**Background**
Fabricators of tanks, decks and girders weld long butt and fillet seams in steel plate with hand-held MIG/MAG guns. Runs of several metres tire the welder and the bead wanders. A specialist maker of welding equipment, selling through dealers, wants a trackless welding carriage: a small powered carriage that carries the gun along the seam, weaves it across the joint and needs no rail. Dealers repair it with hand tools.

**Goals**
- Travel both ways at up to 1,000 mm/min.
- Weave 30 mm wide at the wire, 40 cycles a minute, with a pause at each edge.
- Butt welds with the gun upright; fillets with it at 45°.
- Gun adjustable by 75 mm across and 75 mm in height. Its lean along the seam, and the weave's squareness to the seam, adjustable by 8° each way.
- Drag its cables with a pull of 80 N without slipping.
- Stay upright at every gun setting.
- Stop by itself before a wall at either end. One stop control halts travel, weave and arc.
- Weld on the flat for 8 hours without outside supply.
- One person sets it down and frees it with at most 220 N.

**Constraints**
- 300 a year.
- At most 14 kg with the gun. Without the gun, set to its narrowest, within 460 × 340 × 280 mm.
- Any one lifting point bears 360 N.
- Works on level mild-steel plate, 6 mm or thicker, amid spatter, filings and arc heat.
- Takes an air-cooled 350 A gun of 0.8 kg with a 16 mm neck, and other necks up to 20 mm. Up to 2 kg of cable hangs from the gun's tail.
- 24 V system, charged from the maker's 25.2 V, 2 A supply box. The welding source starts when a two-wire contact closes.

# The design

**What decides the layout**

The gun hangs well outside the wheels with 2 kg of cable on its tail. That one fact sets the tipping load, the weave torque and the clamps. Travel itself is light work: 80 N at a 35 mm wheel radius is 2.8 N m.

**Holding on to the plate**

1. *Magnetic wheels.* With the arm right out and the gun set for a butt weld, carriage and cable (about 14.7 kg) have their centre of mass some 18 mm outside the treads: 144 N × 0.018 m = 2.6 N m of tipping. With the gun's tail swung right outward it is about 12 N m: 20 N × 0.41 m more from the cable, and 1 from the gun. Even for the first case, ballast on the centre line would take 2.6 / (9.81 × 0.074) = 3.6 kg and break the 14 kg limit. Instead, each wheel has a 66 × 40 × 6 ferrite ring between two mild-steel poles of 70 mm diameter. I estimate 95 to 130 N a wheel; the lower figure holds 4 × 95 × 0.074 = 28 N m.

2. *Aluminium core as hub.* It carries the wheel's only keyway and axle bore, and centres both poles. It is 0.1 mm wider than the magnet, so the wheel screws clamp the core and not the brittle ferrite.

3. *All four wheels driven.* Magnets and the budget weight of 11.2 kg press with 4 × 95 + 110 = 490 N. At a friction of 0.2 that pulls 98 N. One driven axle would give about half and miss the 80 N. A 04C chain on two 16-tooth sprockets joins the axles.

4. *Worm drive.* A 12 W motor at 5,000 rpm through 27:1 and 30:1 turns the wheels at 6.2 rpm, or 1,357 mm/min at 24 V. A 36:1 head would give 1,018, but only 942 on a part-used battery at 22.2 V. The controller holds the speed by the motor's Hall sensors and allows at most 1,000. Torque is 0.023 × 27 × 0.8 × 30 × 0.43 = 6.4 N m, over twice the need. The 4.1° lead angle locks, so cable tension cannot drag a stopped carriage and no brake is needed. At the 11 N m current limit the worm's thrust is 11 / 0.0226 = 487 N, which a 6002 bearing takes both ways.

**Putting the gun over the seam**

5. *Stacked body.* The motor stands upright on the gear case and reaches into the control housing above. This keeps the body short and leaves the front free for the cross arm.

6. *Cross feed by rack.* A hard-chromed C45 bar, 19 mm square, slides in a slit, hard-anodised block. An 18-tooth pinion moves it 56.5 mm a turn, and a lever closes the block on it. Travel is 9 mm in and 75 mm out.

7. *Height by screw.* A rack would let the 45 N head drop whenever its clamp was opened. An M10 screw holds by itself and gives 1.5 mm a turn. The 54 mm saddle tongue in a 139 mm slide leaves 85 mm of travel.

8. *Two small angles.* A slit collar on the arm's spigot sets the lean along the seam. A lever-clamped swivel squares the weave to it. Each has a positive stop at ±10°.

**Swinging the gun**

9. *Pendulum, not a linear slide.* A linear weaver needs 30 mm of guide kept clean beside the arc; a pendulum needs one rotary seal. With the wire's end about 117 mm below the shaft, 30 mm takes ±7.4°. The price is a wire that rises 1 mm at the edges. At 30° a second two strokes take 1.0 s of the 1.5 s cycle, and the rest is pause.

10. *Torque at the worst attitude.* Wherever the gun can weld, the cable hangs 0.30 m from the weave axis at most: 20 N × 0.30 = 6.0 N m, and the gun adds about 0.8. The 330:1 gear head is rated at 3 N m, too little alone. A 17:51 spur pair after it gives 2.4 × 3 × 0.96 = 6.9 N m, and about 9 at the current limit.

11. *Pinion held at both ends.* At 9 N m the teeth push with 9 / 0.0204 / cos 20° = 470 N. A 688 bearing in the weaver plate carries the pinion's free end, so this load does not overhang the gear head's shaft.

12. *Fillets.* The gun is turned a quarter in its sleeve, tilted 45° on the weave shaft and slid down 44 mm, and the saddle is lowered 35 mm. The nozzle's rim then stands 119 − 146 × 0.707 − 5.8 = 10 mm above the plate. A phenolic sleeve insulates the neck from the clamp.

**Power and stopping**

13. *Battery on board.* 22.2 V × 5 Ah = 111 Wh; at a mean 11 W that is 10.1 hours. The supply box keeps it charged.

14. *One stop button.* It cuts the rail that feeds both motor drivers and the arc relay. Photoelectric switches look 120 mm ahead from each end of the gear case. They open to stop, so a broken lead also stops the carriage.

15. *Leads.* Weaver, trigger and supply have keyed round plugs with different pin counts. Free loops follow the slides. On the main board, only headers with the same pin-out have the same number of ways.

16. *Cable eyes.* All 80 N acting forward at the gun's tail, 0.4 m up, would make 32 N m, against about 24 that hold the rear wheels down. So a tongue with an eye stands out under each end of the housing, 0.09 m up and 41 mm to the gun's side of the end switches' beams. There it leaves the cross-feed pinion free to come out downward. A 0.2 m cord with a cable grip, to be packed with the carriage but not in the model yet, ties the cables to the eye at the end where they trail: 80 × 0.09 = 7 N m. It grips them 1.2 m from the gun's tail. Tail and eye are at most about 0.7 m apart, so the loop between them stays slack.

**Making 300 a year**

- Case, housing, lid, slide and weaver bodies: 6061-T6, milled. The volume does not justify casting dies, and bearing seats and dowel holes can share a set-up.
- Axles, shafts, wheels and lead screw: turned; bearing journals ground.
- Weave gears: 16MnCr5, hobbed and case hardened.
- Weaver cover: 1.2 mm DC01 steel, laser cut, bent, TIG welded and powder coated, to stand spatter.
- Panel, end plates, cable eyes and guard: laser-cut aluminium.
- Bought: gearmotors, worm set, chain, sprockets, magnets, bearings, seals, levers, knobs, switches, battery, cable cord and gun.

**Assembly and service**

1. Lay the keyed axles and chain in the gear case; screw in the worm; close the pan.
2. Slide on seals, wheels, spacers and bearings, then the wheel housings.
3. Fit the end switches, then the housing with its arm block and cable eyes; lower the travel motor through the housing's floor; add board, battery, panel and lid.
4. Fit arm, pinion stem and slide.
5. Build the weaver with the 688 in before the shaft, since the gear covers it. Hang it on the swivel, then fit the gun.

All ball bearings but the 688 are pressed on their shafts and slide in their seats, so a dealer removes wheel housings and weave case by hand, and the pan once its sealant is broken. The weaver's leads have slack and in-line plugs, so its cover lifts clear.

**Check against the brief**

- Speed: met by calculation down to 18 V, 1,357 × 18 / 24 = 1,018 mm/min; to be tested. That leaves under 2% for the motor's tolerance, so its least speed has to be agreed with its maker.
- Weave: met for the butt setting at 24 V, ±10° available for ±7.4°. At 18 V two strokes take 1.3 s and leave 0.1 s at each edge, less the time for starting and stopping. That time has to be worked out; if it uses up the pause, a faster gear head is needed. At a fillet, 30 mm takes ±5.3° and brings the nozzle's rim to 119 − 146 × 0.769 − 5.2 = 1.5 mm above the plate; a setting with more room is still to be found. At the worst attitude the load takes the whole rated torque, so the speed there is to be tested. At the current limit the gear head runs slightly over its 3 N m rating, so that limit must come down from 0.5 to 0.45 A.
- Butt and 45° fillet: met; the tilt goes to 50°.
- Adjustment: met; 84 mm across, 85 mm in height, ±10° for both angles.
- Pull: 98 N calculated at the treads; to be tested, as it rests on magnet pull and friction. At a cable eye the pull makes 7 N m, against about 24 that hold the rear wheels down. Long cables may be dragged only with the cord hooked on; without it they can topple the carriage.
- Upright at every setting: 28 N m against about 12 at the worst setting, calculated; magnet pull to be tested. Off steel it tips with the arm far out. Take the gun off and run the arm in before it leaves the plate: by the pieces' weights, its centre of mass then lies about 20 mm inside the treads.
- Wall stop: at its full 120 mm range the front switch sees a wall 28 mm before the foremost lever meets it, in the butt and fillet settings without lean. Dark, rusty steel shortens a diffuse switch's range; to be tested at both ends. Missed with the gun's handle turned straight ahead: it reaches about 9 mm beyond the switch's view, and more if it leans forward. The front switch needs a longer range, to be worked out for that pose; seams then end farther from the wall. Obstacles lower than the beam, 77 mm up, are missed.
- Stop control: met.
- 8 hours: met by calculation, 22.2 × 5 / 11 = 10.1 from a full pack; to be tested. The charging diode's voltage drop leaves the pack slightly short of full. 8 × 11 = 88 Wh allows it to lose a fifth, where cells of 4 Ah would allow only 1%. At both drives' rated loads the pack lasts about 3.8.
- Setting down: the weight is 12.7 × 9.81 = 125 N; the magnets' snap onto the plate is to be tested.
- Freeing: not shown until the magnets' pull is measured. A third handle, on the lid's side opposite the gun, has its bar 0.127 m from the centre line, so a straight lift of up to 41 / (0.127 + 0.074) = 204 N does it at the estimated 130 N a wheel. Above about 140 N a wheel it takes more than 220 N, and the bar must then stand farther out. Rocking toward the gun by the upper handles takes up to 41 N m / 0.21 m = 195 N sideways, but also a friction of about 0.3 under the wheels; at the 0.2 taken for the pull they slide before they lift. The side handle passes 18 mm above the stop button, which is pressed from the side; its reach with a gloved hand is to be tested.
- Mass: budget 11.2 kg with gun. Adding up the pieces gives nearer 12.7, still inside 14; to be weighed.
- Size: met, about 440 × 315 × 245 mm.
- Lifting point: 360 N mid-span gives, against a yield strength of about 240 MPa, at most 115 MPa in the upper handles and 67 in the side one, whose bar is loaded across its 12 mm; the lid's 3 mm top and 5 mm side under them are to be tested.
- Plate of 6 mm: to be tested with the magnets.
- Necks: met for 16 mm; a 20 mm neck leaves a 1 mm sleeve wall, but its sleeve is still to be drawn.
- Supply and trigger: met, by the charging socket and a relay contact.
- Repair with hand tools: met for opening every unit; changing a pressed bearing, or a wheel behind one, takes a puller.
- Spatter, filings and heat: seals, guard and steel cover are there; to be tested. The magnetic wheels will gather filings, which weaken their hold. Each wheel housing has a hole for blowing them out; how often that is needed has to be found by trial.

The carriage runs straight but does not follow the seam. The operator watches and trims with the cross-feed knob.

I have still to work out the longer range of the front switch, the weave's pause at 18 V and a fillet setting with more room. The model below has switches of 120 mm range at both ends, and still lacks the cable cord, the 0.45 A limit and the sleeve for 20 mm necks. All of these must be settled before the first carriage is sold.

design.py (build123d, millimetres) builds the pieces and their assembly, and ends with product, the parts list, where each made piece names the folder of its shop programs. Its other words: bodies: what moves as one, the first standing still; joins: how the copies of a body hold; joints: a tree, each at 0 in the pose drawn; stops: copies that meet at the end of a range; couples: gears, screws, belts and cables; rolls: how it runs on the floor; cables: drawn only; order: each copy with the way it comes from, and how far; show: about six seconds of the product at work; along: threaded on before the wire is fixed; yearly: how many are made in a year; spec: the ratings, loads, sizes and flows of such a product; drives: what moves each axis; tools: tool points with their payload. Part 1 of 4:

FILE: design.py
"""Trackless welding carriage on four magnetic wheels, with a pendulum weaver and a MIG gun."""

import math
from functools import cache

from build123d import *


X, Y, Z = Vector(1, 0, 0), Vector(0, 1, 0), Vector(0, 0, 1)
SIDES = (-1, 1)

# ---- Standard sizes: ISO metric threads, ISO 273 clearance holes, ISO 15 bearings (bore, outside, width, inner ring)
PITCH = {3: 0.5, 4: 0.7, 5: 0.8, 6: 1.0, 8: 1.25, 10: 1.5}
TAP_DRILL = {3: 2.5, 4: 3.3, 5: 4.2, 6: 5.0, 8: 6.8, 10: 8.5}
CLEARANCE = {3: 3.4, 4: 4.5, 5: 5.5, 6: 6.6, 8: 9.0}
CAP_HEAD = {3: 5.5, 4: 7.0, 5: 8.5, 6: 10.0, 8: 13.0}
HEX_KEY = {3: 2.5, 4: 3.0, 5: 4.0, 6: 5.0, 8: 6.0}
SUNK_HEAD = 2.24
B6001, B698, B6002, B6901, B688 = (12, 28, 8, 17.1), (8, 19, 6, 11.5), (15, 32, 9, 20.4), (12, 24, 6, 15.8), (8, 16, 5, 10.6)
LEAD_IN, EDGE, DRILL_POINT, CENTRE_D = 0.4, 0.5, 140, 3
RUN, SLIP, GRIP, H7 = 0.05, 0.02, 0.03, 0.01  # play on diameter: running, sliding, in an open clamp or round a dowel, at a bearing's sliding ring
PRESS, PIN_PRESS, JOURNAL, M7 = 0.04, 0.02, 0.005, 0.01  # interference on diameter: a bush, a pin, a bearing on its ground k5 journal, an outer ring in a tight seat
END_PLAY = 0.3  # along a shaft, for the sum of its pieces' tolerances
DOWEL_TIGHT, DOWEL_FREE = 4 - PIN_PRESS, 4 + GRIP
SLIT = 1.5
PLATE = 3.04  # 11 gauge sheet

# ---- Running gear
WHEEL_D, GROUND_GAP = 70, 5.5
AXLE_Z = WHEEL_D / 2
CHAIN_PITCH, CHAIN_SPAN, SPROCKET_TEETH, CHAIN_X = 6.35, 19, 16, 16.5  # ISO 606 04C chain
AXLE_Y = CHAIN_PITCH * CHAIN_SPAN / 2
SPROCKET_R = CHAIN_PITCH / 2 / math.sin(math.pi / SPROCKET_TEETH)
AXLE_D, AXLE_END_D, AXLE_SHOULDER, AXLE_HALF, AXLE_WAY = 15, 12, 30.5, 84.5, 15.9
GEAR_KEY, GEAR_KEY_AT, WHEEL_KEY, WHEEL_KEY_AT = (5, 32), 1, (4, 18), 41.5  # DIN 6885 width and length
POLE_X, POLE_W, POLE_RECESS_D, MAGNET_W, TREAD_W, TREAD_WEB, TREAD_CUP_D = 27, 10, 56, 6, 31, 6.5, 61
MAGNET_D, MAGNET_BORE, POLE_BORE, WHEEL_BOLT_R, CORE_NOSE, SPACER_D = 66, 40, 20, 15, 8, 16.5
MAGNET_PLAY = 1  # round the core: a ferrite ring's bore is left as sintered
MAGNET_X = POLE_X + POLE_W
CORE_W = MAGNET_W + 0.1  # the thickest magnet stays clear of the screws' pull
TREAD_X = MAGNET_X + CORE_W
WHEEL_BORE = AXLE_END_D + GRIP
CORE_Z = (AXLE_SHOULDER - MAGNET_X, CORE_W + CORE_NOSE)
WORM_MODULE, WORM_D, WORM_TEETH, WORM_HALF, WORM_FACE, WORM_PLAY = 1.5, 21, 30, 13, 12, 0.2
WORM_ANGLE = math.degrees(math.asin(WORM_MODULE / WORM_D))
WORM_LEAD = math.pi * WORM_MODULE / math.cos(math.radians(WORM_ANGLE))
WORM_CENTRES = (WORM_D + WORM_TEETH * WORM_LEAD / math.pi) / 2
WORM_Y = AXLE_Y - WORM_CENTRES
WORM_BORE, WORM_HUB_D, WORM_HUB_TOP, WORM_PIN_Z, WORM_WHEEL_D = 10, 16, 21, 17, 49.5  # of the stock worm and its wheel
WORM_COLLAR_D, WORM_SOCKET, WORM_KEY_DEPTH, THRUST_WAY_D, CAP_T, CAP_WAY_D, CAP_RELIEF = 19, 15, 11, 26, 8, 28, 5.5
HUB_D, HUB_L = 25, 10  # of worm wheel and sprocket
CASE_W, CASE_L, CASE_H, CASE_EDGE, CASE_ROOM, CASE_ROOF, CASE_DECK, BAY_FLOOR = 50, 202, 58, 3, (43, 172), 26.5, 42, 36
THRUST_Z, MOTOR_Z = 34.5, CASE_DECK + CAP_T  # the worm's top bearing lies above the hoods' screws
CASE_BAYS, POCKET_R = ((-30.5, 51, BAY_FLOOR), (27, 58, CASE_DECK), (-80.75, 29.5, BAY_FLOOR), (80.75, 29.5, BAY_FLOOR)), 6.5  # middle, length and floor of each upper bay
PAN_H, PAN_FLOOR, PAN_SUMP = AXLE_Z - GROUND_GAP, 20, 26
PAN_SCREWS, PAN_DOWELS, PAN_GRIP = [(0, s * 91) for s in SIDES], [(s * 17, s * 93) for s in SIDES], 12
DECK_SCREWS, DECK_DOWELS = [(i * 16, j * 61) for i in SIDES for j in SIDES], [(0, s * 61) for s in SIDES]
MOTOR_D, MOTOR_L, MOTOR_PILOT, MOTOR_SHAFT, MOTOR_FLANGE = 36, 76, 20, 8, (36, 48, 4)
MOTOR_SCREWS = [(i * 13, j * 19) for i in SIDES for j in SIDES]
MOTOR_WINDOW = (40, 52)  # in the housing's floor: the motor comes out upward with its flange and lead
SENSOR_X, SENSOR_Z, SENSOR_L = 5, 42, 20
SENSOR_WAY_Y, SENSOR_WAY_D, GROMMET_BORE, SENSOR_LEAD_Y = 75, 14, 10, 72  # the lead's plug passes the grommet
SENSOR_NUT_Y = CASE_BAYS[-1][0] + CASE_BAYS[-1][1] / 2
HOOD_HALF, HOOD_TOP, HOOD_R, HOOD_L, HOOD_ROOM = 39.5, 40, 10, 52, 73
CHEEK_T, CHEEK_PROUD, CHEEK_EDGE, CHEEK_RELIEF = 20, 1.5, 2.5, 15
HOOD_SCREWS, HOOD_DOWELS, HOOD_GRIP = [(31, s * 30.5) for s in SIDES], [(21, s * 34.5) for s in SIDES], 37.5
AIR_HOLE = (13, 10)  # above the axle, from the case

# ---- Control housing
BOX_W, BOX_L, BOX_R, BOX_H, LID_H, LID_T, FLOOR_T = 168, 200, 3, 57, 17, 3, 4.5
BOX_Z = AXLE_Z + CASE_H
LID_Z = BOX_Z + BOX_H
TOP_Z = LID_Z + LID_H
ROOM_W, ROOM_L, ROOM_X, ROOM_R, POST_R, RIM = 160, 192, -1, 8.5, 6, 1.5
LID_SCREWS = [(i * 48, j * 93) for i in SIDES for j in SIDES]
HANDLE_Y, HANDLE_T, HANDLE_H, HANDLE_HALF, HANDLE_TOP, HANDLE_KNEE, HANDLE_GAP, HANDLE_BAR, HANDLE_SCREW = 80, 12, 47, 81, 58, 22, 59, 7, 70
LID_SIDE_T = (BOX_W - ROOM_W) / 2 - ROOM_X  # under the side handle
EYE_X, EYE_SPAN, EYE_W, EYE_HOLE, EYE_SCREWS = -36, (-36, 20), 18, (12, 9), (-28, -12)  # cable eyes, between gear case and the pinion stem's way in; their lengths count outward from the housing's ends
SOCKETS, SOCKET_D, PLUG_H = [(-68, -56), (-43, -56), (-70, 50)], 16, 61  # GX16: weaver, trigger, supply
PANEL_Y, PANEL_Z, PANEL_SIZE, PANEL_WINDOW = 23, 29.5, (138, 52), (122, 42)
PANEL_SCREWS = [(i * 65, j * 20) for i in SIDES for j in SIDES]
TOGGLES, START_AT, STOP_AT = [(18, 10), (18, -10), (31, 10)], (31, -10), (49, 0)  # power, direction, arc
DIAL_X, DIAL_SIZE, DIAL_GAP, DISPLAY_Y, DISPLAY = -25, (68, 39), 12, 9.5, (40, 13)
DIAL_SCREWS, POTS = [(i * 30, j * 15.5) for i in SIDES for j in SIDES], [(k * 17, -7) for k in (-1, 0, 1)]
WINDOW_T, BOARD_T, MAIN_X, MAIN_SIZE, MAIN_GAP = 1.5, 1.6, -51, (56, 160), 5
MAIN_SCREWS = [(i * 23.5, j * 75.5) for i in SIDES for j in (-1, 0, 1)]
# JST XH headers on the main board: ways, place, turn. Only headers of the same pin-out have the same number of ways
HEADERS = {"pack": (2, (21, -12), 90), "supply": (2, (21, 9), 90), "front end": (3, (13, -72), 0), "rear end": (3, (13, 72), 0), "trigger": (4, (8, -57.5), 90),
           "controls": (5, (20, 49.5), 90), "switches": (6, (0, 60), 0), "link": (8, (0, 49), 0), "travel": (9, (16, 28.25), 90), "weaver": (10, (-17, -56), 90)}
# The panel's leads share two plugs: which one, and how many pitches from its middle
PANEL_LEADS = {"stop": ("switches", -2), "power": ("switches", 0), "arc": ("switches", 2), "direction": ("controls", -1), "start": ("controls", 1.5)}
XH_PITCH, XH_W, XH_H, XH_MATED, LINK_X = 2.5, 5.75, 7, 9.8, 28
PACK, PACK_AT = (66, 74, 44), (15, -30)  # six 21700 cells
PAD_FREE, PAD_T, MAT_T, MAT_L = 4, 2.7, 3, 50  # foam over the pack, rubber under it
STRAP_X, STRAP_W, STRAP_T, STRAP_FOOT, STRAP_SCREW, STRAP_LIP = 34, 20, 1.52, 18, 50, 16

# ---- Cross arm and its block
ARM_Y, ARM_Z, ARM_X, ARM_L = -139, 127, -103, 170
ARM = 19.05  # 3/4 inch square bar
SPIGOT_D, SPIGOT_L, CROSS_OUT = 16, 26, 75
BLOCK_X, BLOCK_W, BLOCK_FRONT, BLOCK_BOTTOM, BLOCK_TOP, BLOCK_EDGE = -56, 76, -17, -15, 30.5, 1
BLOCK_BACK = -BOX_L / 2 - ARM_Y
BLOCK_SCREWS, BLOCK_DOWELS = [(x, z) for x in (-12, 28) for z in (-9, 15)], [(-12, 3), (28, 3)]
LOCK_AT, LOCK_ANGLE = (20, 24), 21
RACK_MODULE, RACK_TEETH, PINION_TEETH, PINION_W, PINION_TOP, PINION_ROOM = 1, (-5, 27), 18, 16, 10.5, 22
STEM_Y = ARM / 2 - RACK_MODULE + RACK_MODULE * PINION_TEETH / 2
STEM_D, STEM_TOP, BUSH_D = 10, 87, 14
KNOB_D, KNOB_H, KNOB_HUB_D, KNOB_HUB_H, KNOB_LOBES, KNOB_BORE, KNOB_DEPTH, KNOB_PIN = 42, 30, 24, 15, 7, 8, 19, 7
CROSS_IN = BLOCK_X - BLOCK_W / 2 - ARM_X
ARM_STOP_X = BLOCK_X + BLOCK_W / 2 + CROSS_OUT + 3.8 - ARM_X
TILT, TILT_STOP_X, TILT_STOP_R = 10, -9, 7

# ---- Upright slide; its origin is on the arm's axis, in its back face
COLLAR_D, COLLAR_L, COLLAR_PILOT, LUG_W, LUG_DROP, LUG_BACK, PINCH_DROP, PINCH_AT = 33, 29, 1, 24, 30, 4, 22.5, 13.5
COLLAR_SCREWS = [(s * 5, 11) for s in SIDES]
SLIDE_X = ARM_X - COLLAR_L
SLIDE_T, SLIDE_W, SLIDE_BOTTOM, SLIDE_TOP = 26, 52, -78, 61
DOVETAIL_HALF, DOVETAIL_DEPTH, DOVETAIL_ANGLE, CHANNEL_W, SLIDE_BACK, GIB_T = 17.5, 7, 60, 20, 5, 3
GIB_SCREW_X, GIB_SCREWS = -22, [14 - 30 * k for k in range(3)]
END_SCREWS = [(x, s * 20) for x in (-15, -4) for s in SIDES]
SCREW_X, SCREW_D, SCREW_THREAD, SCREW_COLLAR, THRUST_T = -SLIDE_T / 2, 10, (-68, 42), (11, 5), 1
SCREW_SHOULDER = SLIDE_TOP - END_PLAY - THRUST_T
KNOB_SPACER_D, SLIDE_KNOB_Z = 14, 76
SADDLE_W, SADDLE_FACE, SADDLE_GAP, SADDLE_BOTTOM, SADDLE_SKIRT, SADDLE_TOP = 38, -30.3, 0.3, -23, -36, 18
NUT_Z, NUT_D, NUT_L, NUT_SPIGOT = -14, 16, 13.5, (12, 7)
EAR_T, EAR_R, GROOVE, EAR_SCREW_Y, PIVOT_X = 10, 16, 1.5, 8, -48
SWIVEL_POSE, SWIVEL, SWIVEL_CONE = -4, 10, (23, 17, 6)
SWIVEL_PIN_R, SWIVEL_PIN_D, SWIVEL_PIN_L, SWIVEL_PIN_SEAT, SWIVEL_RELIEF = 9, 5, 20, 7, (17, 0.3)
SWIVEL_ARM_R, SWIVEL_ARM_T, SWIVEL_SCREW_X = 13, 10, 7

# ---- Weaver; its origin is on the weave shaft, in the plate's front face; y is up and z points forward
WEAVE_AT = (-72, 47, 22)  # from the swivel: across, back, up from the ear's top
WEAVER_X, WEAVER_Y, WEAVER_T = (-48, 78), (-53, 43), 7
FLANGE_X, FLANGE_Y, FLANGE_T = (42, 89), (-35, 15), 7
FLANGE_RIB = ((FLANGE_X[0], 52), (-19, -1), 3)  # across, up, height
FLANGE_SCREWS = [(x, y) for x in (48, 83) for y in (-28, 8)]
GUARD_X, GUARD_W, GUARD_SCREWS = (-57, 59), 20, (-30, 40)
COVER_X, COVER_STEP_X, COVER_Y, COVER_DEEP, COVER_T = (-46, 36), 4, (-38.5, 28.5), 84, 1.21
COVER_SCREWS = [(x, y) for x in (-41, 31) for y in (-47, 37)]
LIP_H, LIP_PILOT = 15, 2.2
LIP_SCREWS = [((COVER_X[0] + COVER_STEP_X) / 2 + s * 14, -30) for s in SIDES]
GLAND_AT, GLAND_HOLE, POST_AT, POST_L, COVER_HOLE = (21, 1), 12.2, (24, -30), 18, 3.8
BOSS_D, BOSS_H, SEAL, REAR_BEARING_Z = 30, 12, (22, 5), -13
SPUR_MODULE, SPUR_TEETH, SPUR_W, SPUR_Z, SPUR_PLAY = 0.8, (17, 51), 8, 3.5, 0.08
SPUR_LINE = 90 + 17.5 * 360 / SPUR_TEETH[1]
SPUR_CENTRES = SPUR_MODULE * sum(SPUR_TEETH) / 2
WEAVE_MOTOR_AT = (SPUR_CENTRES * math.cos(math.radians(SPUR_LINE)), SPUR_CENTRES * math.sin(math.radians(SPUR_LINE)))
WCASE_X, WCASE_Y, WCASE_H, WCASE_ROOM, WCASE_ROOM_R = (-44, 28), (-36.5, 26), 21, 13, (22.5, 19)
COVER_SHALLOW = WCASE_H + POST_L + COVER_T
WCASE_SCREWS, WCASE_GRIP, WCASE_DOWELS = [(-36, 19), (21, 19), (12, -30)], 19, [(-26, 21), (23.5, -16)]
WMOTOR_PILOT, WMOTOR_BOLT_R, WMOTOR_SHAFT, WMOTOR_L, PINION_HUB = 16, 14, 6, 55, (10.5, 6)
PINION_BEARING_Z, PINION_COLLAR_D, PINION_RELIEF_D, PINION_FLOAT = -4.5, 10, 13, 0.5  # the 688 at the pinion's free end
WEAVE, WEAVE_STOP, STOP_PIN_R, HOME_AT = 10, 14, 15.5, (-4, 16)
HOME_NOTCH_X, HOME_NOTCH_W, HOME_NOTCH_R = (12.5, 25), 9.5, 2  # from its floor out past the teeth
SHAFT_D, SHAFT_END, GEAR_BORE, GEAR_HUB_D, GEAR_HUB_Z, GEAR_PIN_Z = 12, -43, 15, 22, -6, -1.5
IN_LINE, IN_LINE_X, IN_LINE_TAIL = {"Motor": (8, 23), "Sensor": (3, 10)}, -22, 7  # the weaver's two in-line connectors: ways, height
CLAMP_W, CLAMP_Y, CLAMP_Z, CLAMP_BORE, GUN_Z = 32, (-18, 11), (-81, -20), 22, -56
CLAMP_PINCH, CLAMP_LEVER = (-12, -37), (-1, -74)
WORK_ANGLE, WORK_STOP_Z, WORK_STOP_R = 50, -26, 5

# ---- Gun; its origin is on the neck's axis, level with the weave shaft
GUN_TURN, NECK_D, NECK_FOOT, NECK_RISE, NECK_BEND_R, NECK_BEND = -46, 16, -63, 66, 70, 51
NOZZLE_D, NOZZLE_MOUTH = 21, -102
# Sections of the handle along its length: station, half width, underside, back
GRIP_ROWS = [(8, 10, -10, 12), (12, 14, -15, 22), (22, 17, -19, 29), (40, 17, -19, 26), (62, 17, -17, 23), (105, 17, -12, 28),
             (135, 17, -9, 29), (165, 18, -11, 29), (187, 21, -18, 31), (195, 21, -19, 31), (199, 18, -16, 27)]
CHIN_ROWS = [(12, 8, -13, 0), (16, 12, -24, 4), (25, 15, -28, 8), (47, 15, -28, 8), (65, 15, -32, 8), (77, 14, -36, 8), (83, 12, -31, 6), (95, 9, -11, 2)]
INLAY_X, INLAY_Z, INLAY_W = (44, 174), (13, 18), 11  # the grip panels in its flanks
TAIL_AT, TAIL_DROOP, TAIL_D, TAIL_BORE, TAIL_L = (193, 5), 24, (38, 32), 26, 24


def on(point, axis, x=None):
    """A place at point whose z runs along axis."""
    return Plane(point, x_dir=x, z_dir=axis).location


def polar(radius, angle, centre=(0, 0)):
    return (centre[0] + radius * math.cos(math.radians(angle)), centre[1] + radius * math.sin(math.radians(angle)))


def level(spots, z):
    return [(x, y, z) for x, y in spots]


def span(xs, ys, radius=0, plane=Plane.XY):
    """A rectangle between two x and two y."""
    with BuildSketch(plane) as sketch:
        with Locations((sum(xs) / 2, sum(ys) / 2)):
            if radius:
                RectangleRounded(abs(xs[1] - xs[0]), abs(ys[1] - ys[0]), radius)
            else:
                Rectangle(abs(xs[1] - xs[0]), abs(ys[1] - ys[0]))
    return sketch.sketch


def contour(points, edge=0.0):
    """The half section of a round piece, (radius, z) anticlockwise; square outside corners are broken by edge."""
    out = []
    for before, corner, after in zip(points[-1:] + points[:-1], points, points[1:] + points[:1]):
        p, a, b = Vector(corner), Vector(corner) - Vector(before), Vector(after) - Vector(corner)
        if edge and corner[0] > 0 and a.cross(b).Z > 0 and abs(a.dot(b)) < 1e-6 and min(a.length, b.length) > 2 * edge:
            out += [p - a.normalized() * edge, p + b.normalized() * edge]
        else:
            out.append(p)
    with BuildSketch(Plane.XZ) as sketch:
        Polygon(*out, align=None)
    return sketch.sketch


def stepped(start, *steps, bore=0.0, edge=EDGE):
    """The half section of a shaft from z = start through steps of (diameter, z of its end)."""
    points, z = [(bore / 2, start)], start
    for d, end in steps:
        points += [(d / 2, z), (d / 2, end)]
        z = end
    return contour(points + [(bore / 2, z)], edge)


# ---- Holes: spots are their mouths, out points out of the metal
def hole(spots, out, *wall):
    """Cuts holes whose wall runs through (diameter, depth) points."""
    points = [(0, 0, 0)] + [(d / 2, 0, -depth) for d, depth in wall] + ([(0, 0, -wall[-1][1])] if wall[-1][0] else [])
    tool = Solid.revolve(Face(Wire.make_polygon(points)), 360, Axis.Z)
    add([on(spot, out) * tool for spot in spots], mode=Mode.SUBTRACT)


def point_of(d):
    return d / 2 / math.tan(math.radians(DRILL_POINT / 2))


def drilled(spots, out, d, depth, blind=False):
    hole(spots, out, (d, 0), (d, depth), *([(0, depth + point_of(d))] if blind else []))


def tapped(spots, out, d, depth):
    """A blind thread, drilled two pitches deeper."""
    core, end = TAP_DRILL[d], depth + 2 * PITCH[d]
    hole(spots, out, (d, 0), (d, depth), (core, depth), (core, end), (0, end + point_of(core)))


def threaded(spots, out, d, depth):
    """A thread right through."""
    drilled(spots, out, d, depth)


def seat(spots, out, d, depth, *beyond):
    """A reamed or bored seat with its lead-in."""
    hole(spots, out, (d + 2 * LEAD_IN, 0), (d, LEAD_IN), (d, depth), *beyond)


def dowelled(spots, out, d, depth):
    """A blind reamed hole."""
    core = round(d - 0.2, 1)
    seat(spots, out, d, depth, (core, depth), (core, depth + 0.6), (0, depth + 0.6 + point_of(core)))


def centred(spots, out):
    """A centre hole of 60 degrees."""
    hole(spots, out, (CENTRE_D, 0), (0, CENTRE_D * math.sqrt(3) / 2))


def counterbored(spots, out, d, depth, head_depth):
    hole(spots, out, (CAP_HEAD[d] + 1, 0), (CAP_HEAD[d] + 1, head_depth), (CLEARANCE[d], head_depth), (CLEARANCE[d], depth))


def countersunk(spots, out, d, depth):
    hole(spots, out, (SUNK_HEAD * d, 0), (CLEARANCE[d], (SUNK_HEAD * d - CLEARANCE[d]) / 2), (CLEARANCE[d], depth))


# ---- Keys and teeth
KEY_DEPTH = {3: (1.8, 1.4), 4: (2.5, 1.8), 5: (3.0, 2.3)}  # DIN 6885: in the shaft, in the hub


def key_seat(key, shaft_d, z):
    """The outline of a key on the floor of its keyway, on the +x side of a shaft along z."""
    with BuildSketch(Plane((shaft_d / 2 - KEY_DEPTH[key[0]][0], 0, z), x_dir=Z, z_dir=X)) as sketch:
        SlotOverall(key[1], key[0])
    return sketch.sketch


def keyway(width, bore, z=0):
    return span((0, bore / 2 + KEY_DEPTH[width][1]), (-width / 2, width / 2), plane=Plane.XY.offset(z))


def gear_flank(module, teeth, play, helix=0.0, addendum=1.0):
    """Four points from root to tip on an involute flank of 20 degrees, as (radius, degrees from the tooth's middle)."""
    slant = math.cos(math.radians(helix))
    pitch_r, pressure = module * teeth / 2 / slant, math.atan(math.tan(math.radians(20)) / slant)
    base_r, tip_r, root_r = pitch_r * math.cos(pressure), pitch_r + addendum * module, pitch_r - 1.25 * module

    def half(r):
        a = math.acos(min(base_r / r, 1))
        return math.degrees(math.pi / 2 / teeth - play / 2 / pitch_r + math.tan(pressure) - pressure - math.tan(a) + a)

    foot_r = max(base_r, root_r + 0.3 * module)
    return [(root_r, half(foot_r) + math.degrees(0.15 * module / root_r)), *((r, half(r)) for r in (foot_r, (foot_r + tip_r) / 2, tip_r))]


def gear_outline(module, teeth, play, z=0):
    """One tooth lies on +x."""
    (root_r, toe), *flank = gear_flank(module, teeth, play)
    (tip_r, land), step = flank[-1], 360 / teeth
    with BuildLine() as tooth:
        for s in SIDES:
            Line(polar(root_r, s * toe), polar(flank[0][0], s * flank[0][1]))
            ThreePointArc(*(polar(r, s * a) for r, a in flank))
        ThreePointArc(polar(tip_r, -land), (tip_r, 0), polar(tip_r, land))
        Line(polar(root_r, toe), polar(root_r, step - toe))
    return Pos(0, 0, z) * Face(Wire([edge.rotate(Axis.Z, k * step) for k in range(teeth) for edge in tooth.edges()]))


def arc_slot(radius, middle, swing, width, z):
    """A slot in which a pin swings to each side of the direction middle."""
    with BuildSketch(Plane.XY.offset(z)) as sketch:
        with BuildLine(mode=Mode.PRIVATE) as path:
            CenterArc((0, 0), radius, middle - swing, 2 * swing)
        SlotArc(path.line.edge(), width)
    return sketch.sketch


# ======== Running gear
def make_gear_case():
    """Upper half of the spine; its origin is in the joint face, which holds both axles' axes."""
    with BuildPart() as p:
        with BuildSketch() as plan:
            Rectangle(CASE_W, CASE_L)
            chamfer(plan.vertices(), CASE_EDGE)
        extrude(amount=CASE_H)
        with BuildSketch():
            RectangleRounded(*CASE_ROOM, POCKET_R)
        extrude(amount=CASE_ROOF, mode=Mode.SUBTRACT)
        for y, length, floor in CASE_BAYS:
            extrude(span((3 - CASE_W / 2, CASE_W / 2 - 3), (y - length / 2, y + length / 2), POCKET_R, Plane.XY.offset(floor)), CASE_H, mode=Mode.SUBTRACT)
        with Locations(*[(0, s * AXLE_Y, 0) for s in SIDES]):
            Cylinder(AXLE_WAY / 2, CASE_W, rotation=(0, 90, 0), mode=Mode.SUBTRACT)
        seat([(0, WORM_Y, CASE_DECK)], Z, B6002[1] + H7, CASE_DECK - THRUST_Z, (THRUST_WAY_D, CASE_DECK - THRUST_Z), (THRUST_WAY_D, CASE_DECK - CASE_ROOF))
        tapped([(x, WORM_Y + y, CASE_DECK) for x, y in MOTOR_SCREWS], Z, 4, 10)
        tapped(level(PAN_SCREWS, 0), -Z, 4, 10)
        dowelled(level(PAN_DOWELS, 0), -Z, DOWEL_FREE, 6.5)
        tapped(level(DECK_SCREWS, CASE_H), Z, 4, 10)
        dowelled(level(DECK_DOWELS, CASE_H), Z, DOWEL_TIGHT, 6)
        for s in SIDES:
            tapped([(s * CASE_W / 2, a * AXLE_Y + y, z) for a in SIDES for z, y in HOOD_SCREWS], X * s, 5, 9)
            dowelled([(s * CASE_W / 2, a * AXLE_Y + y, z) for a in SIDES for z, y in HOOD_DOWELS], X * s, DOWEL_FREE, 4)
            threaded([(SENSOR_X, s * CASE_L / 2, SENSOR_Z)], Y * s, 8, 6)  # M8 x 1 for the end switch
    return p.part


def pan_side(top=0):
    with BuildSketch(Plane.YZ) as side:
        add(span((-CASE_L / 2, CASE_L / 2), (-PAN_H, top)))
        fillet(side.vertices().group_by(Axis.Y)[0], PAN_H - 1.5)
    return side.sketch


def make_gear_pan():
    """Holds the grease; it slides off the worm's foot bearing, which floats in it."""
    with BuildPart() as p:
        extrude(pan_side(), CASE_W / 2, both=True)
        chamfer([e for e in p.edges() if abs(e.center().X) > CASE_W / 2 - 0.01 and e.center().Z < 0], CASE_EDGE)
        with BuildSketch():
            RectangleRounded(*CASE_ROOM, POCKET_R)
        extrude(amount=-PAN_FLOOR, mode=Mode.SUBTRACT)
        for ys in ((-76, WORM_Y - 14), (WORM_Y + 14, 76)):
            extrude(span((-CASE_ROOM[0] / 2, CASE_ROOM[0] / 2), ys, POCKET_R), -PAN_SUMP, mode=Mode.SUBTRACT)
        with Locations(*[(0, s * AXLE_Y, 0) for s in SIDES]):
            Cylinder(AXLE_WAY / 2, CASE_W, rotation=(0, 90, 0), mode=Mode.SUBTRACT)
        seat([(0, WORM_Y, -PAN_FLOOR)], Z, B698[1] + H7, B698[2] + 2 * END_PLAY)
        counterbored(level(PAN_SCREWS, -PAN_H), -Z, 4, PAN_H, PAN_H - PAN_GRIP)
        dowelled(level(PAN_DOWELS, 0), Z, DOWEL_TIGHT, 6)
    return p.part


def make_wheel_housing():
    """Hood and bearing cheek in one; it slides off its bearing and leaves the wheel open for cleaning. z runs outward along the axle, x is up."""
    end = HOOD_L + CHEEK_T
    with BuildPart() as p:
        with BuildSketch() as hood:
            Rectangle(HOOD_TOP, 2 * HOOD_HALF, align=(Align.MIN, Align.CENTER))
            fillet(hood.vertices().group_by(Axis.X)[-1], HOOD_R)
            Circle(HOOD_ROOM / 2, mode=Mode.SUBTRACT)
        extrude(amount=HOOD_L)
        with BuildSketch(Plane.XY.offset(HOOD_L)) as cheek:
            add(span((-PAN_H, HOOD_TOP + CHEEK_PROUD), (-HOOD_HALF - CHEEK_PROUD, HOOD_HALF + CHEEK_PROUD)))
            fillet(cheek.vertices().group_by(Axis.X)[-1], HOOD_R + CHEEK_PROUD)
            fillet(cheek.vertices().group_by(Axis.X)[0], PAN_H - 1.5)
        extrude(amount=CHEEK_T)
        chamfer(p.edges().group_by(Axis.Z)[-1], CHEEK_EDGE)
        extrude(arc_slot(26.5, 0, 100, 16.5, HOOD_L), CHEEK_RELIEF, mode=Mode.SUBTRACT)
        seat([(0, 0, HOOD_L)], -Z, B6001[1] + H7, B6001[2], (22, B6001[2]), (22, B6001[2] + 1.5))
        counterbored(level(HOOD_SCREWS, end), Z, 5, end, end - HOOD_GRIP)
        dowelled(level(HOOD_DOWELS, 0), -Z, DOWEL_TIGHT, 4.5)
        countersunk([(AIR_HOLE[0], HOOD_HALF, AIR_HOLE[1])], Y, 3, 8)  # for blowing dust out of the hood
    return p.part


def make_axle():
    with BuildPart() as p:
        revolve(stepped(-AXLE_HALF, (AXLE_END_D + JOURNAL, -AXLE_SHOULDER), (AXLE_D - SLIP, AXLE_SHOULDER), (AXLE_END_D + JOURNAL, AXLE_HALF)), Axis.Z)
        extrude(key_seat(GEAR_KEY, AXLE_D, GEAR_KEY_AT), AXLE_D, mode=Mode.SUBTRACT)
        for s in SIDES:
            extrude(key_seat(WHEEL_KEY, AXLE_END_D, s * WHEEL_KEY_AT), AXLE_D, mode=Mode.SUBTRACT)
            centred([(0, 0, s * AXLE_HALF)], Z * s)
    return p.part


WHEEL_SCREWS = [polar(WHEEL_BOLT_R, 60 + 120 * k) for k in range(3)]


def make_pole_disc():
    r, recess = WHEEL_D / 2, AXLE_SHOULDER - POLE_X
    with BuildPart() as p:
        revolve(contour([(POLE_BORE / 2, recess), (POLE_RECESS_D / 2, recess), (POLE_RECESS_D / 2, 0), (r, 0), (r, POLE_W), (POLE_BORE / 2, POLE_W)], EDGE), Axis.Z)
        drilled(level(WHEEL_SCREWS, POLE_W), Z, CLEARANCE[4], POLE_W)
    return p.part


def make_magnet_core():
    """The wheel's hub, with its only bore and keyway: it centres the magnet and, on its spigots, both poles, and keeps the screws' pull off the magnet."""
    with BuildPart() as p:
        revolve(stepped(CORE_Z[0], (POLE_BORE - RUN, 0), (MAGNET_BORE - MAGNET_PLAY, CORE_W), (POLE_BORE - RUN, CORE_Z[1]), bore=WHEEL_BORE), Axis.Z)
        extrude(keyway(WHEEL_KEY[0], AXLE_END_D, CORE_Z[0]), CORE_Z[1] - CORE_Z[0], mode=Mode.SUBTRACT)
        drilled(level(WHEEL_SCREWS, CORE_W), Z, CLEARANCE[4], CORE_W)
    return p.part


def make_tread():
    """The outer pole of a wheel; its rim is knurled."""
    r, cup = WHEEL_D / 2, TREAD_CUP_D / 2
    with BuildPart() as p:
        revolve(contour([(POLE_BORE / 2, 0), (r, 0), (r, TREAD_W), (cup, TREAD_W), (cup, TREAD_WEB), (POLE_BORE / 2, TREAD_WEB)], EDGE), Axis.Z)
        threaded(level(WHEEL_SCREWS, 0), -Z, 4, TREAD_WEB)
    return p.part


def make_wheel_spacer():
    with BuildPart() as p:
        revolve(stepped(0, (SPACER_D, CASE_W / 2 + HOOD_L - TREAD_X - CORE_NOSE - END_PLAY / 2), bore=AXLE_END_D + 0.1), Axis.Z)
    return p.part


WORM_CLIP_Z = THRUST_Z + B6002[2]
WORM_GROOVE, WORM_TOP = (14.3, WORM_CLIP_Z - 0.1, WORM_CLIP_Z + 1), WORM_CLIP_Z + 3  # DIN 471: diameter, from, to


def make_worm_shaft():
    """Its top bearing lies between collar and circlip, and takes the thrust both ways: 487 N at peak torque, under a quarter of that bearing's static rating."""
    foot, body, collar, top, (groove, low, high) = (B698[0] + JOURNAL) / 2, (WORM_BORE - SLIP) / 2, WORM_COLLAR_D / 2, (B6002[0] + JOURNAL) / 2, WORM_GROOVE
    end = -PAN_FLOOR - B698[2]
    with BuildPart() as p:
        revolve(contour([(0, end), (foot, end), (foot, -PAN_FLOOR), (body, -PAN_FLOOR), (body, WORM_HUB_TOP), (collar, WORM_HUB_TOP), (collar, THRUST_Z), (top, THRUST_Z),
                         (top, low), (groove / 2, low), (groove / 2, high), (top, high), (top, WORM_TOP), (0, WORM_TOP)], LEAD_IN), Axis.Z)
        dowelled([(0, 0, WORM_TOP)], Z, MOTOR_SHAFT, WORM_SOCKET)
        extrude(keyway(3, MOTOR_SHAFT, WORM_TOP), -WORM_KEY_DEPTH, mode=Mode.SUBTRACT)
        drilled([(WORM_BORE / 2, 0, WORM_PIN_Z)], X, 3 - PIN_PRESS, WORM_BORE)
        centred([(0, 0, end)], -Z)
    return p.part


def make_bearing_cap():
    """Centred by the worm's top bearing, whose outer ring it holds down; it centres the motor in turn."""
    depth = WORM_CLIP_Z - CASE_DECK + RUN
    with BuildPart() as p:
        with BuildSketch():
            RectangleRounded(*MOTOR_FLANGE[:2], 4)
        extrude(amount=CAP_T)
        seat([(0, 0, 0)], -Z, B6002[1] + H7, depth, (CAP_WAY_D, depth), (CAP_WAY_D, CAP_RELIEF))
        seat([(0, 0, CAP_RELIEF)], -Z, MOTOR_PILOT, CAP_T - CAP_RELIEF)
        drilled(level(MOTOR_SCREWS, CAP_T), Z, CLEARANCE[4], CAP_T)
    return p.part


# ======== Control housing
def housing_room(z):
    """The inside of housing and lid, with the posts for the lid's screws."""
    with BuildSketch(Plane.XY.offset(z)) as sketch:
        with Locations((ROOM_X, 0)):
            Rectangle(ROOM_W, ROOM_L)
        with Locations(*LID_SCREWS):
            Circle(POST_R, mode=Mode.SUBTRACT)
        fillet([v for v in sketch.vertices() if abs(abs(v.Y) - ROOM_L / 2) < 0.01], ROOM_R)
    return sketch.sketch


def in_front_wall(spots):
    return [(BLOCK_X + x, -BOX_L / 2, ARM_Z - BOX_Z + z) for x, z in spots]


STRAP_SCREWS = [(STRAP_X, PACK_AT[1] + s * STRAP_SCREW) for s in SIDES]


def make_housing():
    front_t, right_t = (BOX_L - ROOM_L) / 2, (BOX_W - ROOM_W) / 2 - ROOM_X
    with BuildPart() as p:
        with BuildSketch():
            RectangleRounded(BOX_W, BOX_L, BOX_R)
        extrude(amount=BOX_H)
        chamfer(p.edges().group_by(Axis.Z)[0] + p.edges().group_by(Axis.Z)[-1], EDGE)
        with BuildSketch(Plane.XY.offset(BOX_H)):
            RectangleRounded(BOX_W - 2 * RIM - 0.2, BOX_L - 2 * RIM - 0.2, POCKET_R)
        extrude(amount=RIM)
        chamfer(p.edges().group_by(Axis.Z)[-1], LEAD_IN)
        extrude(housing_room(FLOOR_T), BOX_H, mode=Mode.SUBTRACT)
        with BuildSketch(Plane((BOX_W / 2, PANEL_Y, PANEL_Z), x_dir=Y, z_dir=X)):
            RectangleRounded(*PANEL_WINDOW, 3.5)
        extrude(amount=-right_t, mode=Mode.SUBTRACT)
        tapped(level(LID_SCREWS, BOX_H + RIM), Z, 4, 12)
        countersunk(level(DECK_SCREWS, FLOOR_T), Z, 4, FLOOR_T)
        seat(level(DECK_DOWELS, 0), -Z, DOWEL_FREE, FLOOR_T)
        with BuildSketch():
            with Locations((0, WORM_Y)):
                RectangleRounded(*MOTOR_WINDOW, POCKET_R)
        extrude(amount=FLOOR_T, mode=Mode.SUBTRACT)
        drilled([(SENSOR_X, s * SENSOR_WAY_Y, FLOOR_T) for s in SIDES], Z, SENSOR_WAY_D, FLOOR_T)
        threaded([(MAIN_X + x, y, FLOOR_T) for x, y in MAIN_SCREWS], Z, 3, FLOOR_T)
        threaded(level(STRAP_SCREWS, FLOOR_T), Z, 4, FLOOR_T)
        threaded([(EYE_X, s * (BOX_L / 2 + y), FLOOR_T) for s in SIDES for y in EYE_SCREWS], Z, 4, FLOOR_T)
        threaded([(BOX_W / 2, PANEL_Y + y, PANEL_Z + z) for y, z in PANEL_SCREWS], X, 3, right_t + 0.5)
        drilled(in_front_wall(BLOCK_SCREWS), -Y, CLEARANCE[5], front_t)
        seat(in_front_wall(BLOCK_DOWELS), -Y, DOWEL_FREE, front_t)
    return p.part


def make_lid():
    with BuildPart() as p:
        with BuildSketch():
            RectangleRounded(BOX_W, BOX_L, BOX_R)
        extrude(amount=LID_H)
        chamfer(p.edges().group_by(Axis.Z)[-1], 1)
        chamfer(p.edges().group_by(Axis.Z)[0], EDGE)
        with BuildSketch():
            RectangleRounded(BOX_W - 2 * RIM, BOX_L - 2 * RIM, POCKET_R)
        extrude(amount=RIM, mode=Mode.SUBTRACT)
        extrude(housing_room(0), LID_H - LID_T, mode=Mode.SUBTRACT)
        countersunk(level(LID_SCREWS, LID_H), Z, 4, LID_H)
        drilled(level(SOCKETS, LID_H), Z, SOCKET_D + 0.5, LID_T)
        drilled([(i * HANDLE_SCREW, j * HANDLE_Y, LID_H) for i in SIDES for j in SIDES], Z, CLEARANCE[6], LID_T)
        drilled([(BOX_W / 2, s * HANDLE_SCREW, LID_H / 2) for s in SIDES], X, CLEARANCE[6], LID_SIDE_T)
    return p.part


def make_handle():
    """A bridge that lies in the xy plane, its feet on y = 0."""
    with BuildPart() as p:
        with BuildSketch() as face:
            Polygon((-HANDLE_HALF, 0), (HANDLE_HALF, 0), (HANDLE_HALF, HANDLE_KNEE), (HANDLE_TOP, HANDLE_H), (-HANDLE_TOP, HANDLE_H), (-HANDLE_HALF, HANDLE_KNEE), align=None)
            fillet([v for v in face.vertices() if v.Y > 0], 4)
            add(span((-HANDLE_GAP, HANDLE_GAP), (-HANDLE_H, HANDLE_H - HANDLE_BAR), POCKET_R), mode=Mode.SUBTRACT)
        extrude(amount=HANDLE_T / 2, both=True)
        chamfer(p.edges().group_by(Axis.Z)[0] + p.edges().group_by(Axis.Z)[-1], 1)
        tapped([(s * HANDLE_SCREW, 0, 0) for s in SIDES], -Y, 6, 15)
    return p.part


def make_cable_eye():
    """A tongue under the housing's floor, for the cord that takes the cables' pull; x runs outward from the housing's end."""
    with BuildPart() as p:
        extrude(span(EYE_SPAN, (-EYE_W / 2, EYE_W / 2), 8), PLATE)
        drilled([(EYE_HOLE[0], 0, PLATE)], Z, EYE_HOLE[1], PLATE)
        drilled([(x, 0, PLATE) for x in EYE_SCREWS], Z, CLEARANCE[4], PLATE)
    return p.part


def make_panel():
    with BuildPart() as p:
        with BuildSketch():
            RectangleRounded(*PANEL_SIZE, 3)
            with Locations((DIAL_X, DISPLAY_Y)):
                RectangleRounded(*DISPLAY, 1.5, mode=Mode.SUBTRACT)
        extrude(amount=PLATE)
        drilled(level(PANEL_SCREWS + [(DIAL_X + x, y) for x, y in DIAL_SCREWS], PLATE), Z, CLEARANCE[3], PLATE)
        drilled(level([(DIAL_X + x, y) for x, y in POTS] + [START_AT], PLATE), Z, 7.2, PLATE)
        drilled(level(TOGGLES, PLATE), Z, 6.2, PLATE)
        drilled(level([STOP_AT], PLATE), Z, SOCKET_D + 0.3, PLATE)
    return p.part


def make_display_window():
    with BuildPart() as p:
        with BuildSketch():
            RectangleRounded(DISPLAY[0] + 8, DISPLAY[1] + 6, 2)
        extrude(amount=WINDOW_T)
    return p.part


def board(size, screws):
    with BuildPart() as p:
        with BuildSketch():
            Rectangle(*size)
            with Locations(*screws):
                Circle(1.6, mode=Mode.SUBTRACT)
        extrude(amount=BOARD_T)
    return p.part


def make_main_board():
    return board(MAIN_SIZE, MAIN_SCREWS)


def make_panel_board():
    with BuildPart() as p:
        add(board(DIAL_SIZE, DIAL_SCREWS))
        drilled([(x + s * 4.4, y - 0.5, BOARD_T) for x, y in POTS for s in SIDES], Z, 2, BOARD_T)  # for the potentiometers' tabs
    return p.part


def folded(line, thickness, plane):
    """The section of bent sheet along its middle line, with inside radii of one thickness."""
    with BuildSketch(plane) as sketch:
        with BuildLine():
            FilletPolyline(*line, radius=1.5 * thickness)
        trace(line_width=thickness)
    return sketch.sketch


STRAP_HALF, STRAP_H = PACK[1] / 2 + 0.3, MAT_T + PACK[2] + PAD_T  # inside


STRAP_LIPS = [PACK_AT[0] - STRAP_X + s * (PACK[0] / 2 + 0.3 + STRAP_T / 2) for s in SIDES]


def make_pack_strap():
    """A hat over the pack, with a lip down each of its sides."""
    y, low, high = STRAP_HALF + STRAP_T / 2, STRAP_T / 2, STRAP_H + STRAP_T / 2
    with BuildPart() as p:
        extrude(folded([(-STRAP_HALF - STRAP_FOOT, low), (-y, low), (-y, high), (y, high), (y, low), (STRAP_HALF + STRAP_FOOT, low)], STRAP_T, Plane.YZ), STRAP_W / 2, both=True)
        extrude(folded([(STRAP_LIPS[0], STRAP_H - STRAP_LIP), (STRAP_LIPS[0], high), (STRAP_LIPS[1], high), (STRAP_LIPS[1], STRAP_H - STRAP_LIP)], STRAP_T, Plane.XZ), STRAP_W / 2, both=True)
        drilled([(0, s * STRAP_SCREW, STRAP_T) for s in SIDES], Z, CLEARANCE[4], STRAP_T)
    return p.part


# ======== Cross feed
ARM_HOLE = ARM + 0.1


def make_arm_block():
    """Its origin is on the arm's axis. The slit lets the lever draw the front wall onto the arm; the way is hard anodised and greased."""
    with BuildPart() as p:
        extrude(span((-BLOCK_W / 2, BLOCK_W / 2), (BLOCK_FRONT, BLOCK_BACK), 1.5, Plane.XY.offset(BLOCK_BOTTOM)), BLOCK_TOP - BLOCK_BOTTOM)
        chamfer(p.edges().group_by(Axis.Z)[-1], BLOCK_EDGE)
        Box(BLOCK_W, ARM_HOLE, ARM_HOLE, mode=Mode.SUBTRACT)
        chamfer(p.edges(Select.LAST).filter_by(Axis.X, reverse=True), LEAD_IN)
        extrude(span((-BLOCK_W / 2, BLOCK_W / 2), (-ARM_HOLE / 2, SLIT - ARM_HOLE / 2)), BLOCK_TOP, mode=Mode.SUBTRACT)
        drilled([(0, STEM_Y, BLOCK_BOTTOM)], -Z, PINION_ROOM, PINION_TOP - BLOCK_BOTTOM)
        seat([(0, STEM_Y, BLOCK_TOP)], Z, BUSH_D, BLOCK_TOP - PINION_TOP)
        tapped([(LOCK_AT[0], BLOCK_FRONT, LOCK_AT[1])], -Y, 6, 22)
        drilled([(LOCK_AT[0], BLOCK_FRONT, LOCK_AT[1])], -Y, CLEARANCE[6], -BLOCK_FRONT - ARM_HOLE / 2)
        tapped([(x, BLOCK_BACK, z) for x, z in BLOCK_SCREWS], Y, 5, 12)
        dowelled([(x, BLOCK_BACK, z) for x, z in BLOCK_DOWELS], Y, DOWEL_TIGHT, 6)
    return p.part


RACK_PITCH = math.pi * RACK_MODULE
RACK_FROM, RACK_TO = (BLOCK_X - ARM_X + k * RACK_PITCH for k in RACK_TEETH)


def make_cross_arm():
    """Hard-chromed steel, along x from the shoulder of its spigot; the rack is cut in its back."""
    slope, depth = math.tan(math.radians(20)), 2.25 * RACK_MODULE
    mouth, root = RACK_PITCH / 4 + 0.05 + RACK_MODULE * slope, RACK_PITCH / 4 + 0.05 - 1.25 * RACK_MODULE * slope
    with BuildPart() as p:
        with BuildSketch(Plane.YZ):
            RectangleRounded(ARM, ARM, EDGE)
        extrude(amount=ARM_L)
        with BuildSketch():
            Polygon((0, 0), (0, (SPIGOT_D - GRIP) / 2), (1 - SPIGOT_L, (SPIGOT_D - GRIP) / 2), (-SPIGOT_L, (SPIGOT_D - GRIP) / 2 - 1), (-SPIGOT_L, 0), align=None)
        revolve(axis=Axis.X)
        with BuildSketch():
            with Locations(*[(RACK_FROM + (k + 0.5) * RACK_PITCH, ARM / 2) for k in range(RACK_TEETH[1] - RACK_TEETH[0])]):
                Polygon((-root, -depth), (root, -depth), (mouth, 0), (-mouth, 0), align=None)
        extrude(amount=ARM / 2, both=True, mode=Mode.SUBTRACT)
        tapped([(ARM_STOP_X, 0, -ARM / 2)], -Z, 4, 10)
        drilled([(TILT_STOP_X, SPIGOT_D / 2, 0)], Y, 8, SPIGOT_D / 2 - TILT_STOP_R)
        tapped([(TILT_STOP_X, TILT_STOP_R, 0)], Y, 4, 9.2)
    return p.part


CLIP_GROOVE = (9.6, BLOCK_TOP - 0.1, BLOCK_TOP + 1)  # DIN 471: diameter, from, to


def make_pinion_stem():
    d, (groove, low, high) = STEM_D - RUN, CLIP_GROOVE
    with BuildPart() as p:
        extrude(gear_outline(RACK_MODULE, PINION_TEETH, SPUR_PLAY, z=PINION_TOP - PINION_W), PINION_W - END_PLAY, dir=Z)
        revolve(contour([(0, 0), (d / 2, 0), (d / 2, low), (groove / 2, low), (groove / 2, high), (d / 2, high), (d / 2, STEM_TOP), ((KNOB_BORE - SLIP) / 2, STEM_TOP),
                         ((KNOB_BORE - SLIP) / 2, STEM_TOP + KNOB_DEPTH - 1.5), (KNOB_BORE / 2 - EDGE, STEM_TOP + KNOB_DEPTH - 1), (0, STEM_TOP + KNOB_DEPTH - 1)]), Axis.Z)
        drilled([(KNOB_BORE / 2, 0, STEM_TOP + KNOB_PIN)], X, 3 - PIN_PRESS, KNOB_BORE)
        centred([(0, 0, STEM_TOP + KNOB_DEPTH - 1)], Z)
    return p.part


# Half length of the window in which the head of the tilt stop swings
TILT_WINDOW = (TILT_STOP_R + 3.6) * math.sin(math.radians(TILT)) + CAP_HEAD[4] / 2 * math.cos(math.radians(TILT))


def collar_outline():
    with BuildSketch(Plane.XY.offset(LUG_BACK)) as outline:
        Circle(COLLAR_D / 2)
        Rectangle(LUG_DROP, LUG_W, align=(Align.MAX, Align.CENTER))
        fillet([v for v in outline.vertices() if -LUG_DROP < v.X < 0], POCKET_R)
        fillet(outline.vertices().group_by(Axis.X)[0], 1.5)
    return outline.sketch


def tilt_window():
    with BuildSketch(Plane((0, 0, COLLAR_L + TILT_STOP_X), x_dir=X, z_dir=-Y)) as window:
        SlotOverall(2 * TILT_WINDOW, CAP_HEAD[4] + 0.2)
    return window.sketch


def make_tilt_collar():
    """z runs along the arm from the slide's back, x is up."""
    with BuildPart() as p:
        extrude(collar_outline(), COLLAR_L - LUG_BACK)
        with BuildSketch(Plane.XY.offset(-COLLAR_PILOT)):
            Circle(COLLAR_D / 2)
        extrude(amount=LUG_BACK + COLLAR_PILOT)
        chamfer(p.edges().group_by(Axis.Z)[0] + p.edges().group_by(Axis.Z)[-1], EDGE)
        seat([(0, 0, COLLAR_L)], Z, SPIGOT_D, COLLAR_L + COLLAR_PILOT)
        tapped([(z, y, -COLLAR_PILOT) for y, z in COLLAR_SCREWS], -Z, 4, 9.2)
        threaded([(-PINCH_DROP, LUG_W / 2, PINCH_AT)], Y, 8, LUG_W)
        drilled([(-PINCH_DROP, LUG_W / 2, PINCH_AT)], Y, CLEARANCE[8], LUG_W / 2)
        extrude(span((-LUG_DROP, 0), (-SLIT / 2, SLIT / 2), plane=Plane.XY.offset(-COLLAR_PILOT)), COLLAR_L + COLLAR_PILOT, mode=Mode.SUBTRACT)
        extrude(tilt_window(), COLLAR_D, mode=Mode.SUBTRACT)
    return p.part


# ======== Upright slide
DOVETAIL_FLOOR = DOVETAIL_DEPTH - SLIDE_T
GIB_W = GIB_T / math.sin(math.radians(DOVETAIL_ANGLE))


def flank(x):
    """Half width of the dovetail in the slide's body at x."""
    return DOVETAIL_HALF + (x + SLIDE_T) / math.tan(math.radians(DOVETAIL_ANGLE))


def make_slide_body():
    half = [(-SLIDE_T, DOVETAIL_HALF), (DOVETAIL_FLOOR, flank(DOVETAIL_FLOOR)), (DOVETAIL_FLOOR, CHANNEL_W / 2), (-SLIDE_BACK, CHANNEL_W / 2)]
    with BuildPart() as p:
        with BuildSketch(Plane.XY.offset(SLIDE_BOTTOM)):
            add(span((-SLIDE_T, 0), (-SLIDE_W / 2, SLIDE_W / 2)))
            Polygon(*[(x, -y) for x, y in half], *half[::-1], align=None, mode=Mode.SUBTRACT)
        extrude(amount=SLIDE_TOP - SLIDE_BOTTOM)
        drilled([(0, 0, 0)], X, COLLAR_D + RUN, COLLAR_PILOT)
        countersunk([(-SLIDE_BACK, y, z) for y, z in COLLAR_SCREWS], -X, 4, SLIDE_BACK)
        threaded([(GIB_SCREW_X, -SLIDE_W / 2, z) for z in GIB_SCREWS], -Y, 4, 9)
        tapped(level(END_SCREWS, SLIDE_TOP), Z, 3, 8)
        tapped(level(END_SCREWS, SLIDE_BOTTOM), -Z, 3, 8)
    return p.part


def make_end_plate():
    with BuildPart() as p:
        extrude(span((-SLIDE_T, 0), (-SLIDE_W / 2, SLIDE_W / 2), 1), PLATE)
        drilled([(SCREW_X, 0, PLATE)], Z, KNOB_BORE, PLATE)
        drilled(level(END_SCREWS, PLATE), Z, CLEARANCE[3], PLATE)
    return p.part

GIB_OUTLINE = [(x, inward - flank(x)) for x, inward in ((0.2 - SLIDE_T, 0), (DOVETAIL_FLOOR - 0.2, 0), (DOVETAIL_FLOOR - 0.2, GIB_W), (0.2 - SLIDE_T, GIB_W))]


def make_gib():
    with BuildPart() as p:
        with BuildSketch(Plane.XY.offset(SLIDE_BOTTOM)):
            Polygon(*GIB_OUTLINE, align=None)
        extrude(amount=SLIDE_TOP - SLIDE_BOTTOM - END_PLAY)
    return p.part


SADDLE_BACK, SADDLE_UNDER = DOVETAIL_FLOOR - RUN, -SLIDE_T - SADDLE_GAP


def make_saddle():
    with BuildPart() as p:
        extrude(span((SADDLE_FACE, SADDLE_UNDER), (-SADDLE_W / 2, SADDLE_W / 2), plane=Plane.XY.offset(SADDLE_BOTTOM)), SADDLE_TOP - SADDLE_BOTTOM)
        with BuildSketch(Plane.XY.offset(SADDLE_SKIRT)):
            Polygon(*[(x, GIB_W + RUN - flank(x)) for x in (SADDLE_UNDER, SADDLE_BACK)], *[(x, flank(x) - RUN) for x in (SADDLE_BACK, SADDLE_UNDER)], align=None)
        extrude(amount=SADDLE_TOP - SADDLE_SKIRT)
        with Locations((SADDLE_FACE, 0, 0)):
            Box(2 * GROOVE, SADDLE_W, EAR_T + SLIP, mode=Mode.SUBTRACT)
        seat([(SADDLE_BACK, 0, NUT_Z)], X, NUT_SPIGOT[0], NUT_SPIGOT[1] + 1)
        countersunk([(SADDLE_BACK, s * EAR_SCREW_Y, 0) for s in SIDES], X, 5, SADDLE_BACK - SADDLE_FACE)
    return p.part


def make_lead_nut():
    """Its spigot points along -z and turns freely in the saddle, so that the thread, which crosses it along x, lines up with the screw."""
    with BuildPart() as p:
        revolve(stepped(-NUT_SPIGOT[1], (NUT_SPIGOT[0] - SLIP, 0), (NUT_D, NUT_L)), Axis.Z)
        threaded([(NUT_D / 2, 0, SCREW_X - SADDLE_BACK)], X, SCREW_D, NUT_D)
    return p.part


def make_lead_screw():
    d, collar = KNOB_BORE - RUN, SCREW_SHOULDER
    with BuildPart() as p:
        revolve(stepped(SLIDE_BOTTOM - PLATE, (d, SCREW_THREAD[0]), (SCREW_D, SCREW_THREAD[1]), (d, collar - SCREW_COLLAR[1]), (SCREW_COLLAR[0], collar), (d, SLIDE_KNOB_Z + KNOB_DEPTH - 1)), Axis.Z)
        drilled([(KNOB_BORE / 2, 0, SLIDE_KNOB_Z + KNOB_PIN)], X, 3 - PIN_PRESS, KNOB_BORE)
        centred([(0, 0, SLIDE_BOTTOM - PLATE)], -Z)
    return p.part


KNOB_SPACER_Z = SLIDE_TOP + PLATE + THRUST_T


def make_knob_spacer():
    with BuildPart() as p:
        revolve(stepped(0, (KNOB_SPACER_D, SLIDE_KNOB_Z - KNOB_SPACER_Z), bore=KNOB_BORE + 0.1), Axis.Z)
    return p.part


EAR_L = SADDLE_FACE + GROOVE - PIVOT_X
SWIVEL_L = WEAVE_AT[1] - FLANGE_T + GROOVE


def make_ear():
    """Its origin is on the swivel's axis, in its top face."""
    with BuildPart() as p:
        with BuildSketch():
            Circle(EAR_R)
            Rectangle(EAR_L, 2 * EAR_R, align=(Align.MIN, Align.CENTER))
        extrude(amount=-EAR_T)
        threaded([(0, 0, 0)], Z, 8, EAR_T)
        dowelled([(0, SWIVEL_PIN_R, 0)], Z, SWIVEL_PIN_D - PIN_PRESS, SWIVEL_PIN_SEAT)
        tapped([(EAR_L, s * EAR_SCREW_Y, -EAR_T / 2) for s in SIDES], X, 5, 11.5)
    return p.part


def swivel_slot():
    return arc_slot(SWIVEL_PIN_R, 90, SWIVEL - 0.5, SWIVEL_PIN_D + 0.2, 0)


def make_swivel_arm():
    """Both its faces are relieved in the middle, so that ear and cone grip it far out."""
    with BuildPart() as p:
        with BuildSketch():
            Circle(SWIVEL_ARM_R)
            Rectangle(2 * SWIVEL_ARM_R, SWIVEL_L, align=(Align.CENTER, Align.MIN))
        extrude(amount=SWIVEL_ARM_T)
        chamfer(p.edges().group_by(Axis.Z)[-1], 1)
        drilled([(0, 0, 0)], -Z, 8.4, SWIVEL_ARM_T)
        drilled([(0, 0, 0)], -Z, *SWIVEL_RELIEF)
        drilled([(0, 0, SWIVEL_ARM_T)], Z, *SWIVEL_RELIEF)
        extrude(swivel_slot(), SWIVEL_ARM_T, mode=Mode.SUBTRACT)
        tapped([(s * SWIVEL_SCREW_X, SWIVEL_L, SWIVEL_ARM_T / 2) for s in SIDES], Y, 5, 12)
    return p.part


def cone_notch():
    with BuildSketch() as notch:
        SlotCenterPoint((0, SWIVEL_CONE[0] / 2 + 1), (0, SWIVEL_PIN_R), SWIVEL_PIN_D + 0.1)
    return notch.sketch


def make_swivel_cone():
    """The ear's stop pin keys it: it grips the swivel arm's top, and a slipping arm cannot undo the lever."""
    foot, top, height = SWIVEL_CONE
    with BuildPart() as p:
        revolve(contour([(4.2, 0), (foot / 2, 0), (foot / 2, 3), (top / 2, height), (4.2, height)], EDGE), Axis.Z)
        extrude(cone_notch(), height, mode=Mode.SUBTRACT)
    return p.part


# ======== Weaver
SWIVEL_SCREWS = [(s * SWIVEL_SCREW_X - WEAVE_AT[0], SWIVEL_ARM_T / 2 - WEAVE_AT[2]) for s in SIDES]


def flange_groove():
    y, half = SWIVEL_SCREWS[0][1], (SWIVEL_ARM_T + SLIP) / 2
    return span((FLANGE_RIB[0][1] + 2, FLANGE_X[1] + 6), (y - half, y + half), 4.2, Plane.XY.offset(FLANGE_T))


def make_weaver_flange():
    with BuildPart() as p:
        extrude(span(FLANGE_X, FLANGE_Y, 2), FLANGE_T)
        extrude(span(*FLANGE_RIB[:2], 1), FLANGE_T + FLANGE_RIB[2])
        extrude(flange_groove(), -GROOVE, mode=Mode.SUBTRACT)
        drilled(level(FLANGE_SCREWS, FLANGE_T), Z, CLEARANCE[5], FLANGE_T)
        countersunk(level(SWIVEL_SCREWS, 0), -Z, 5, FLANGE_T)
    return p.part
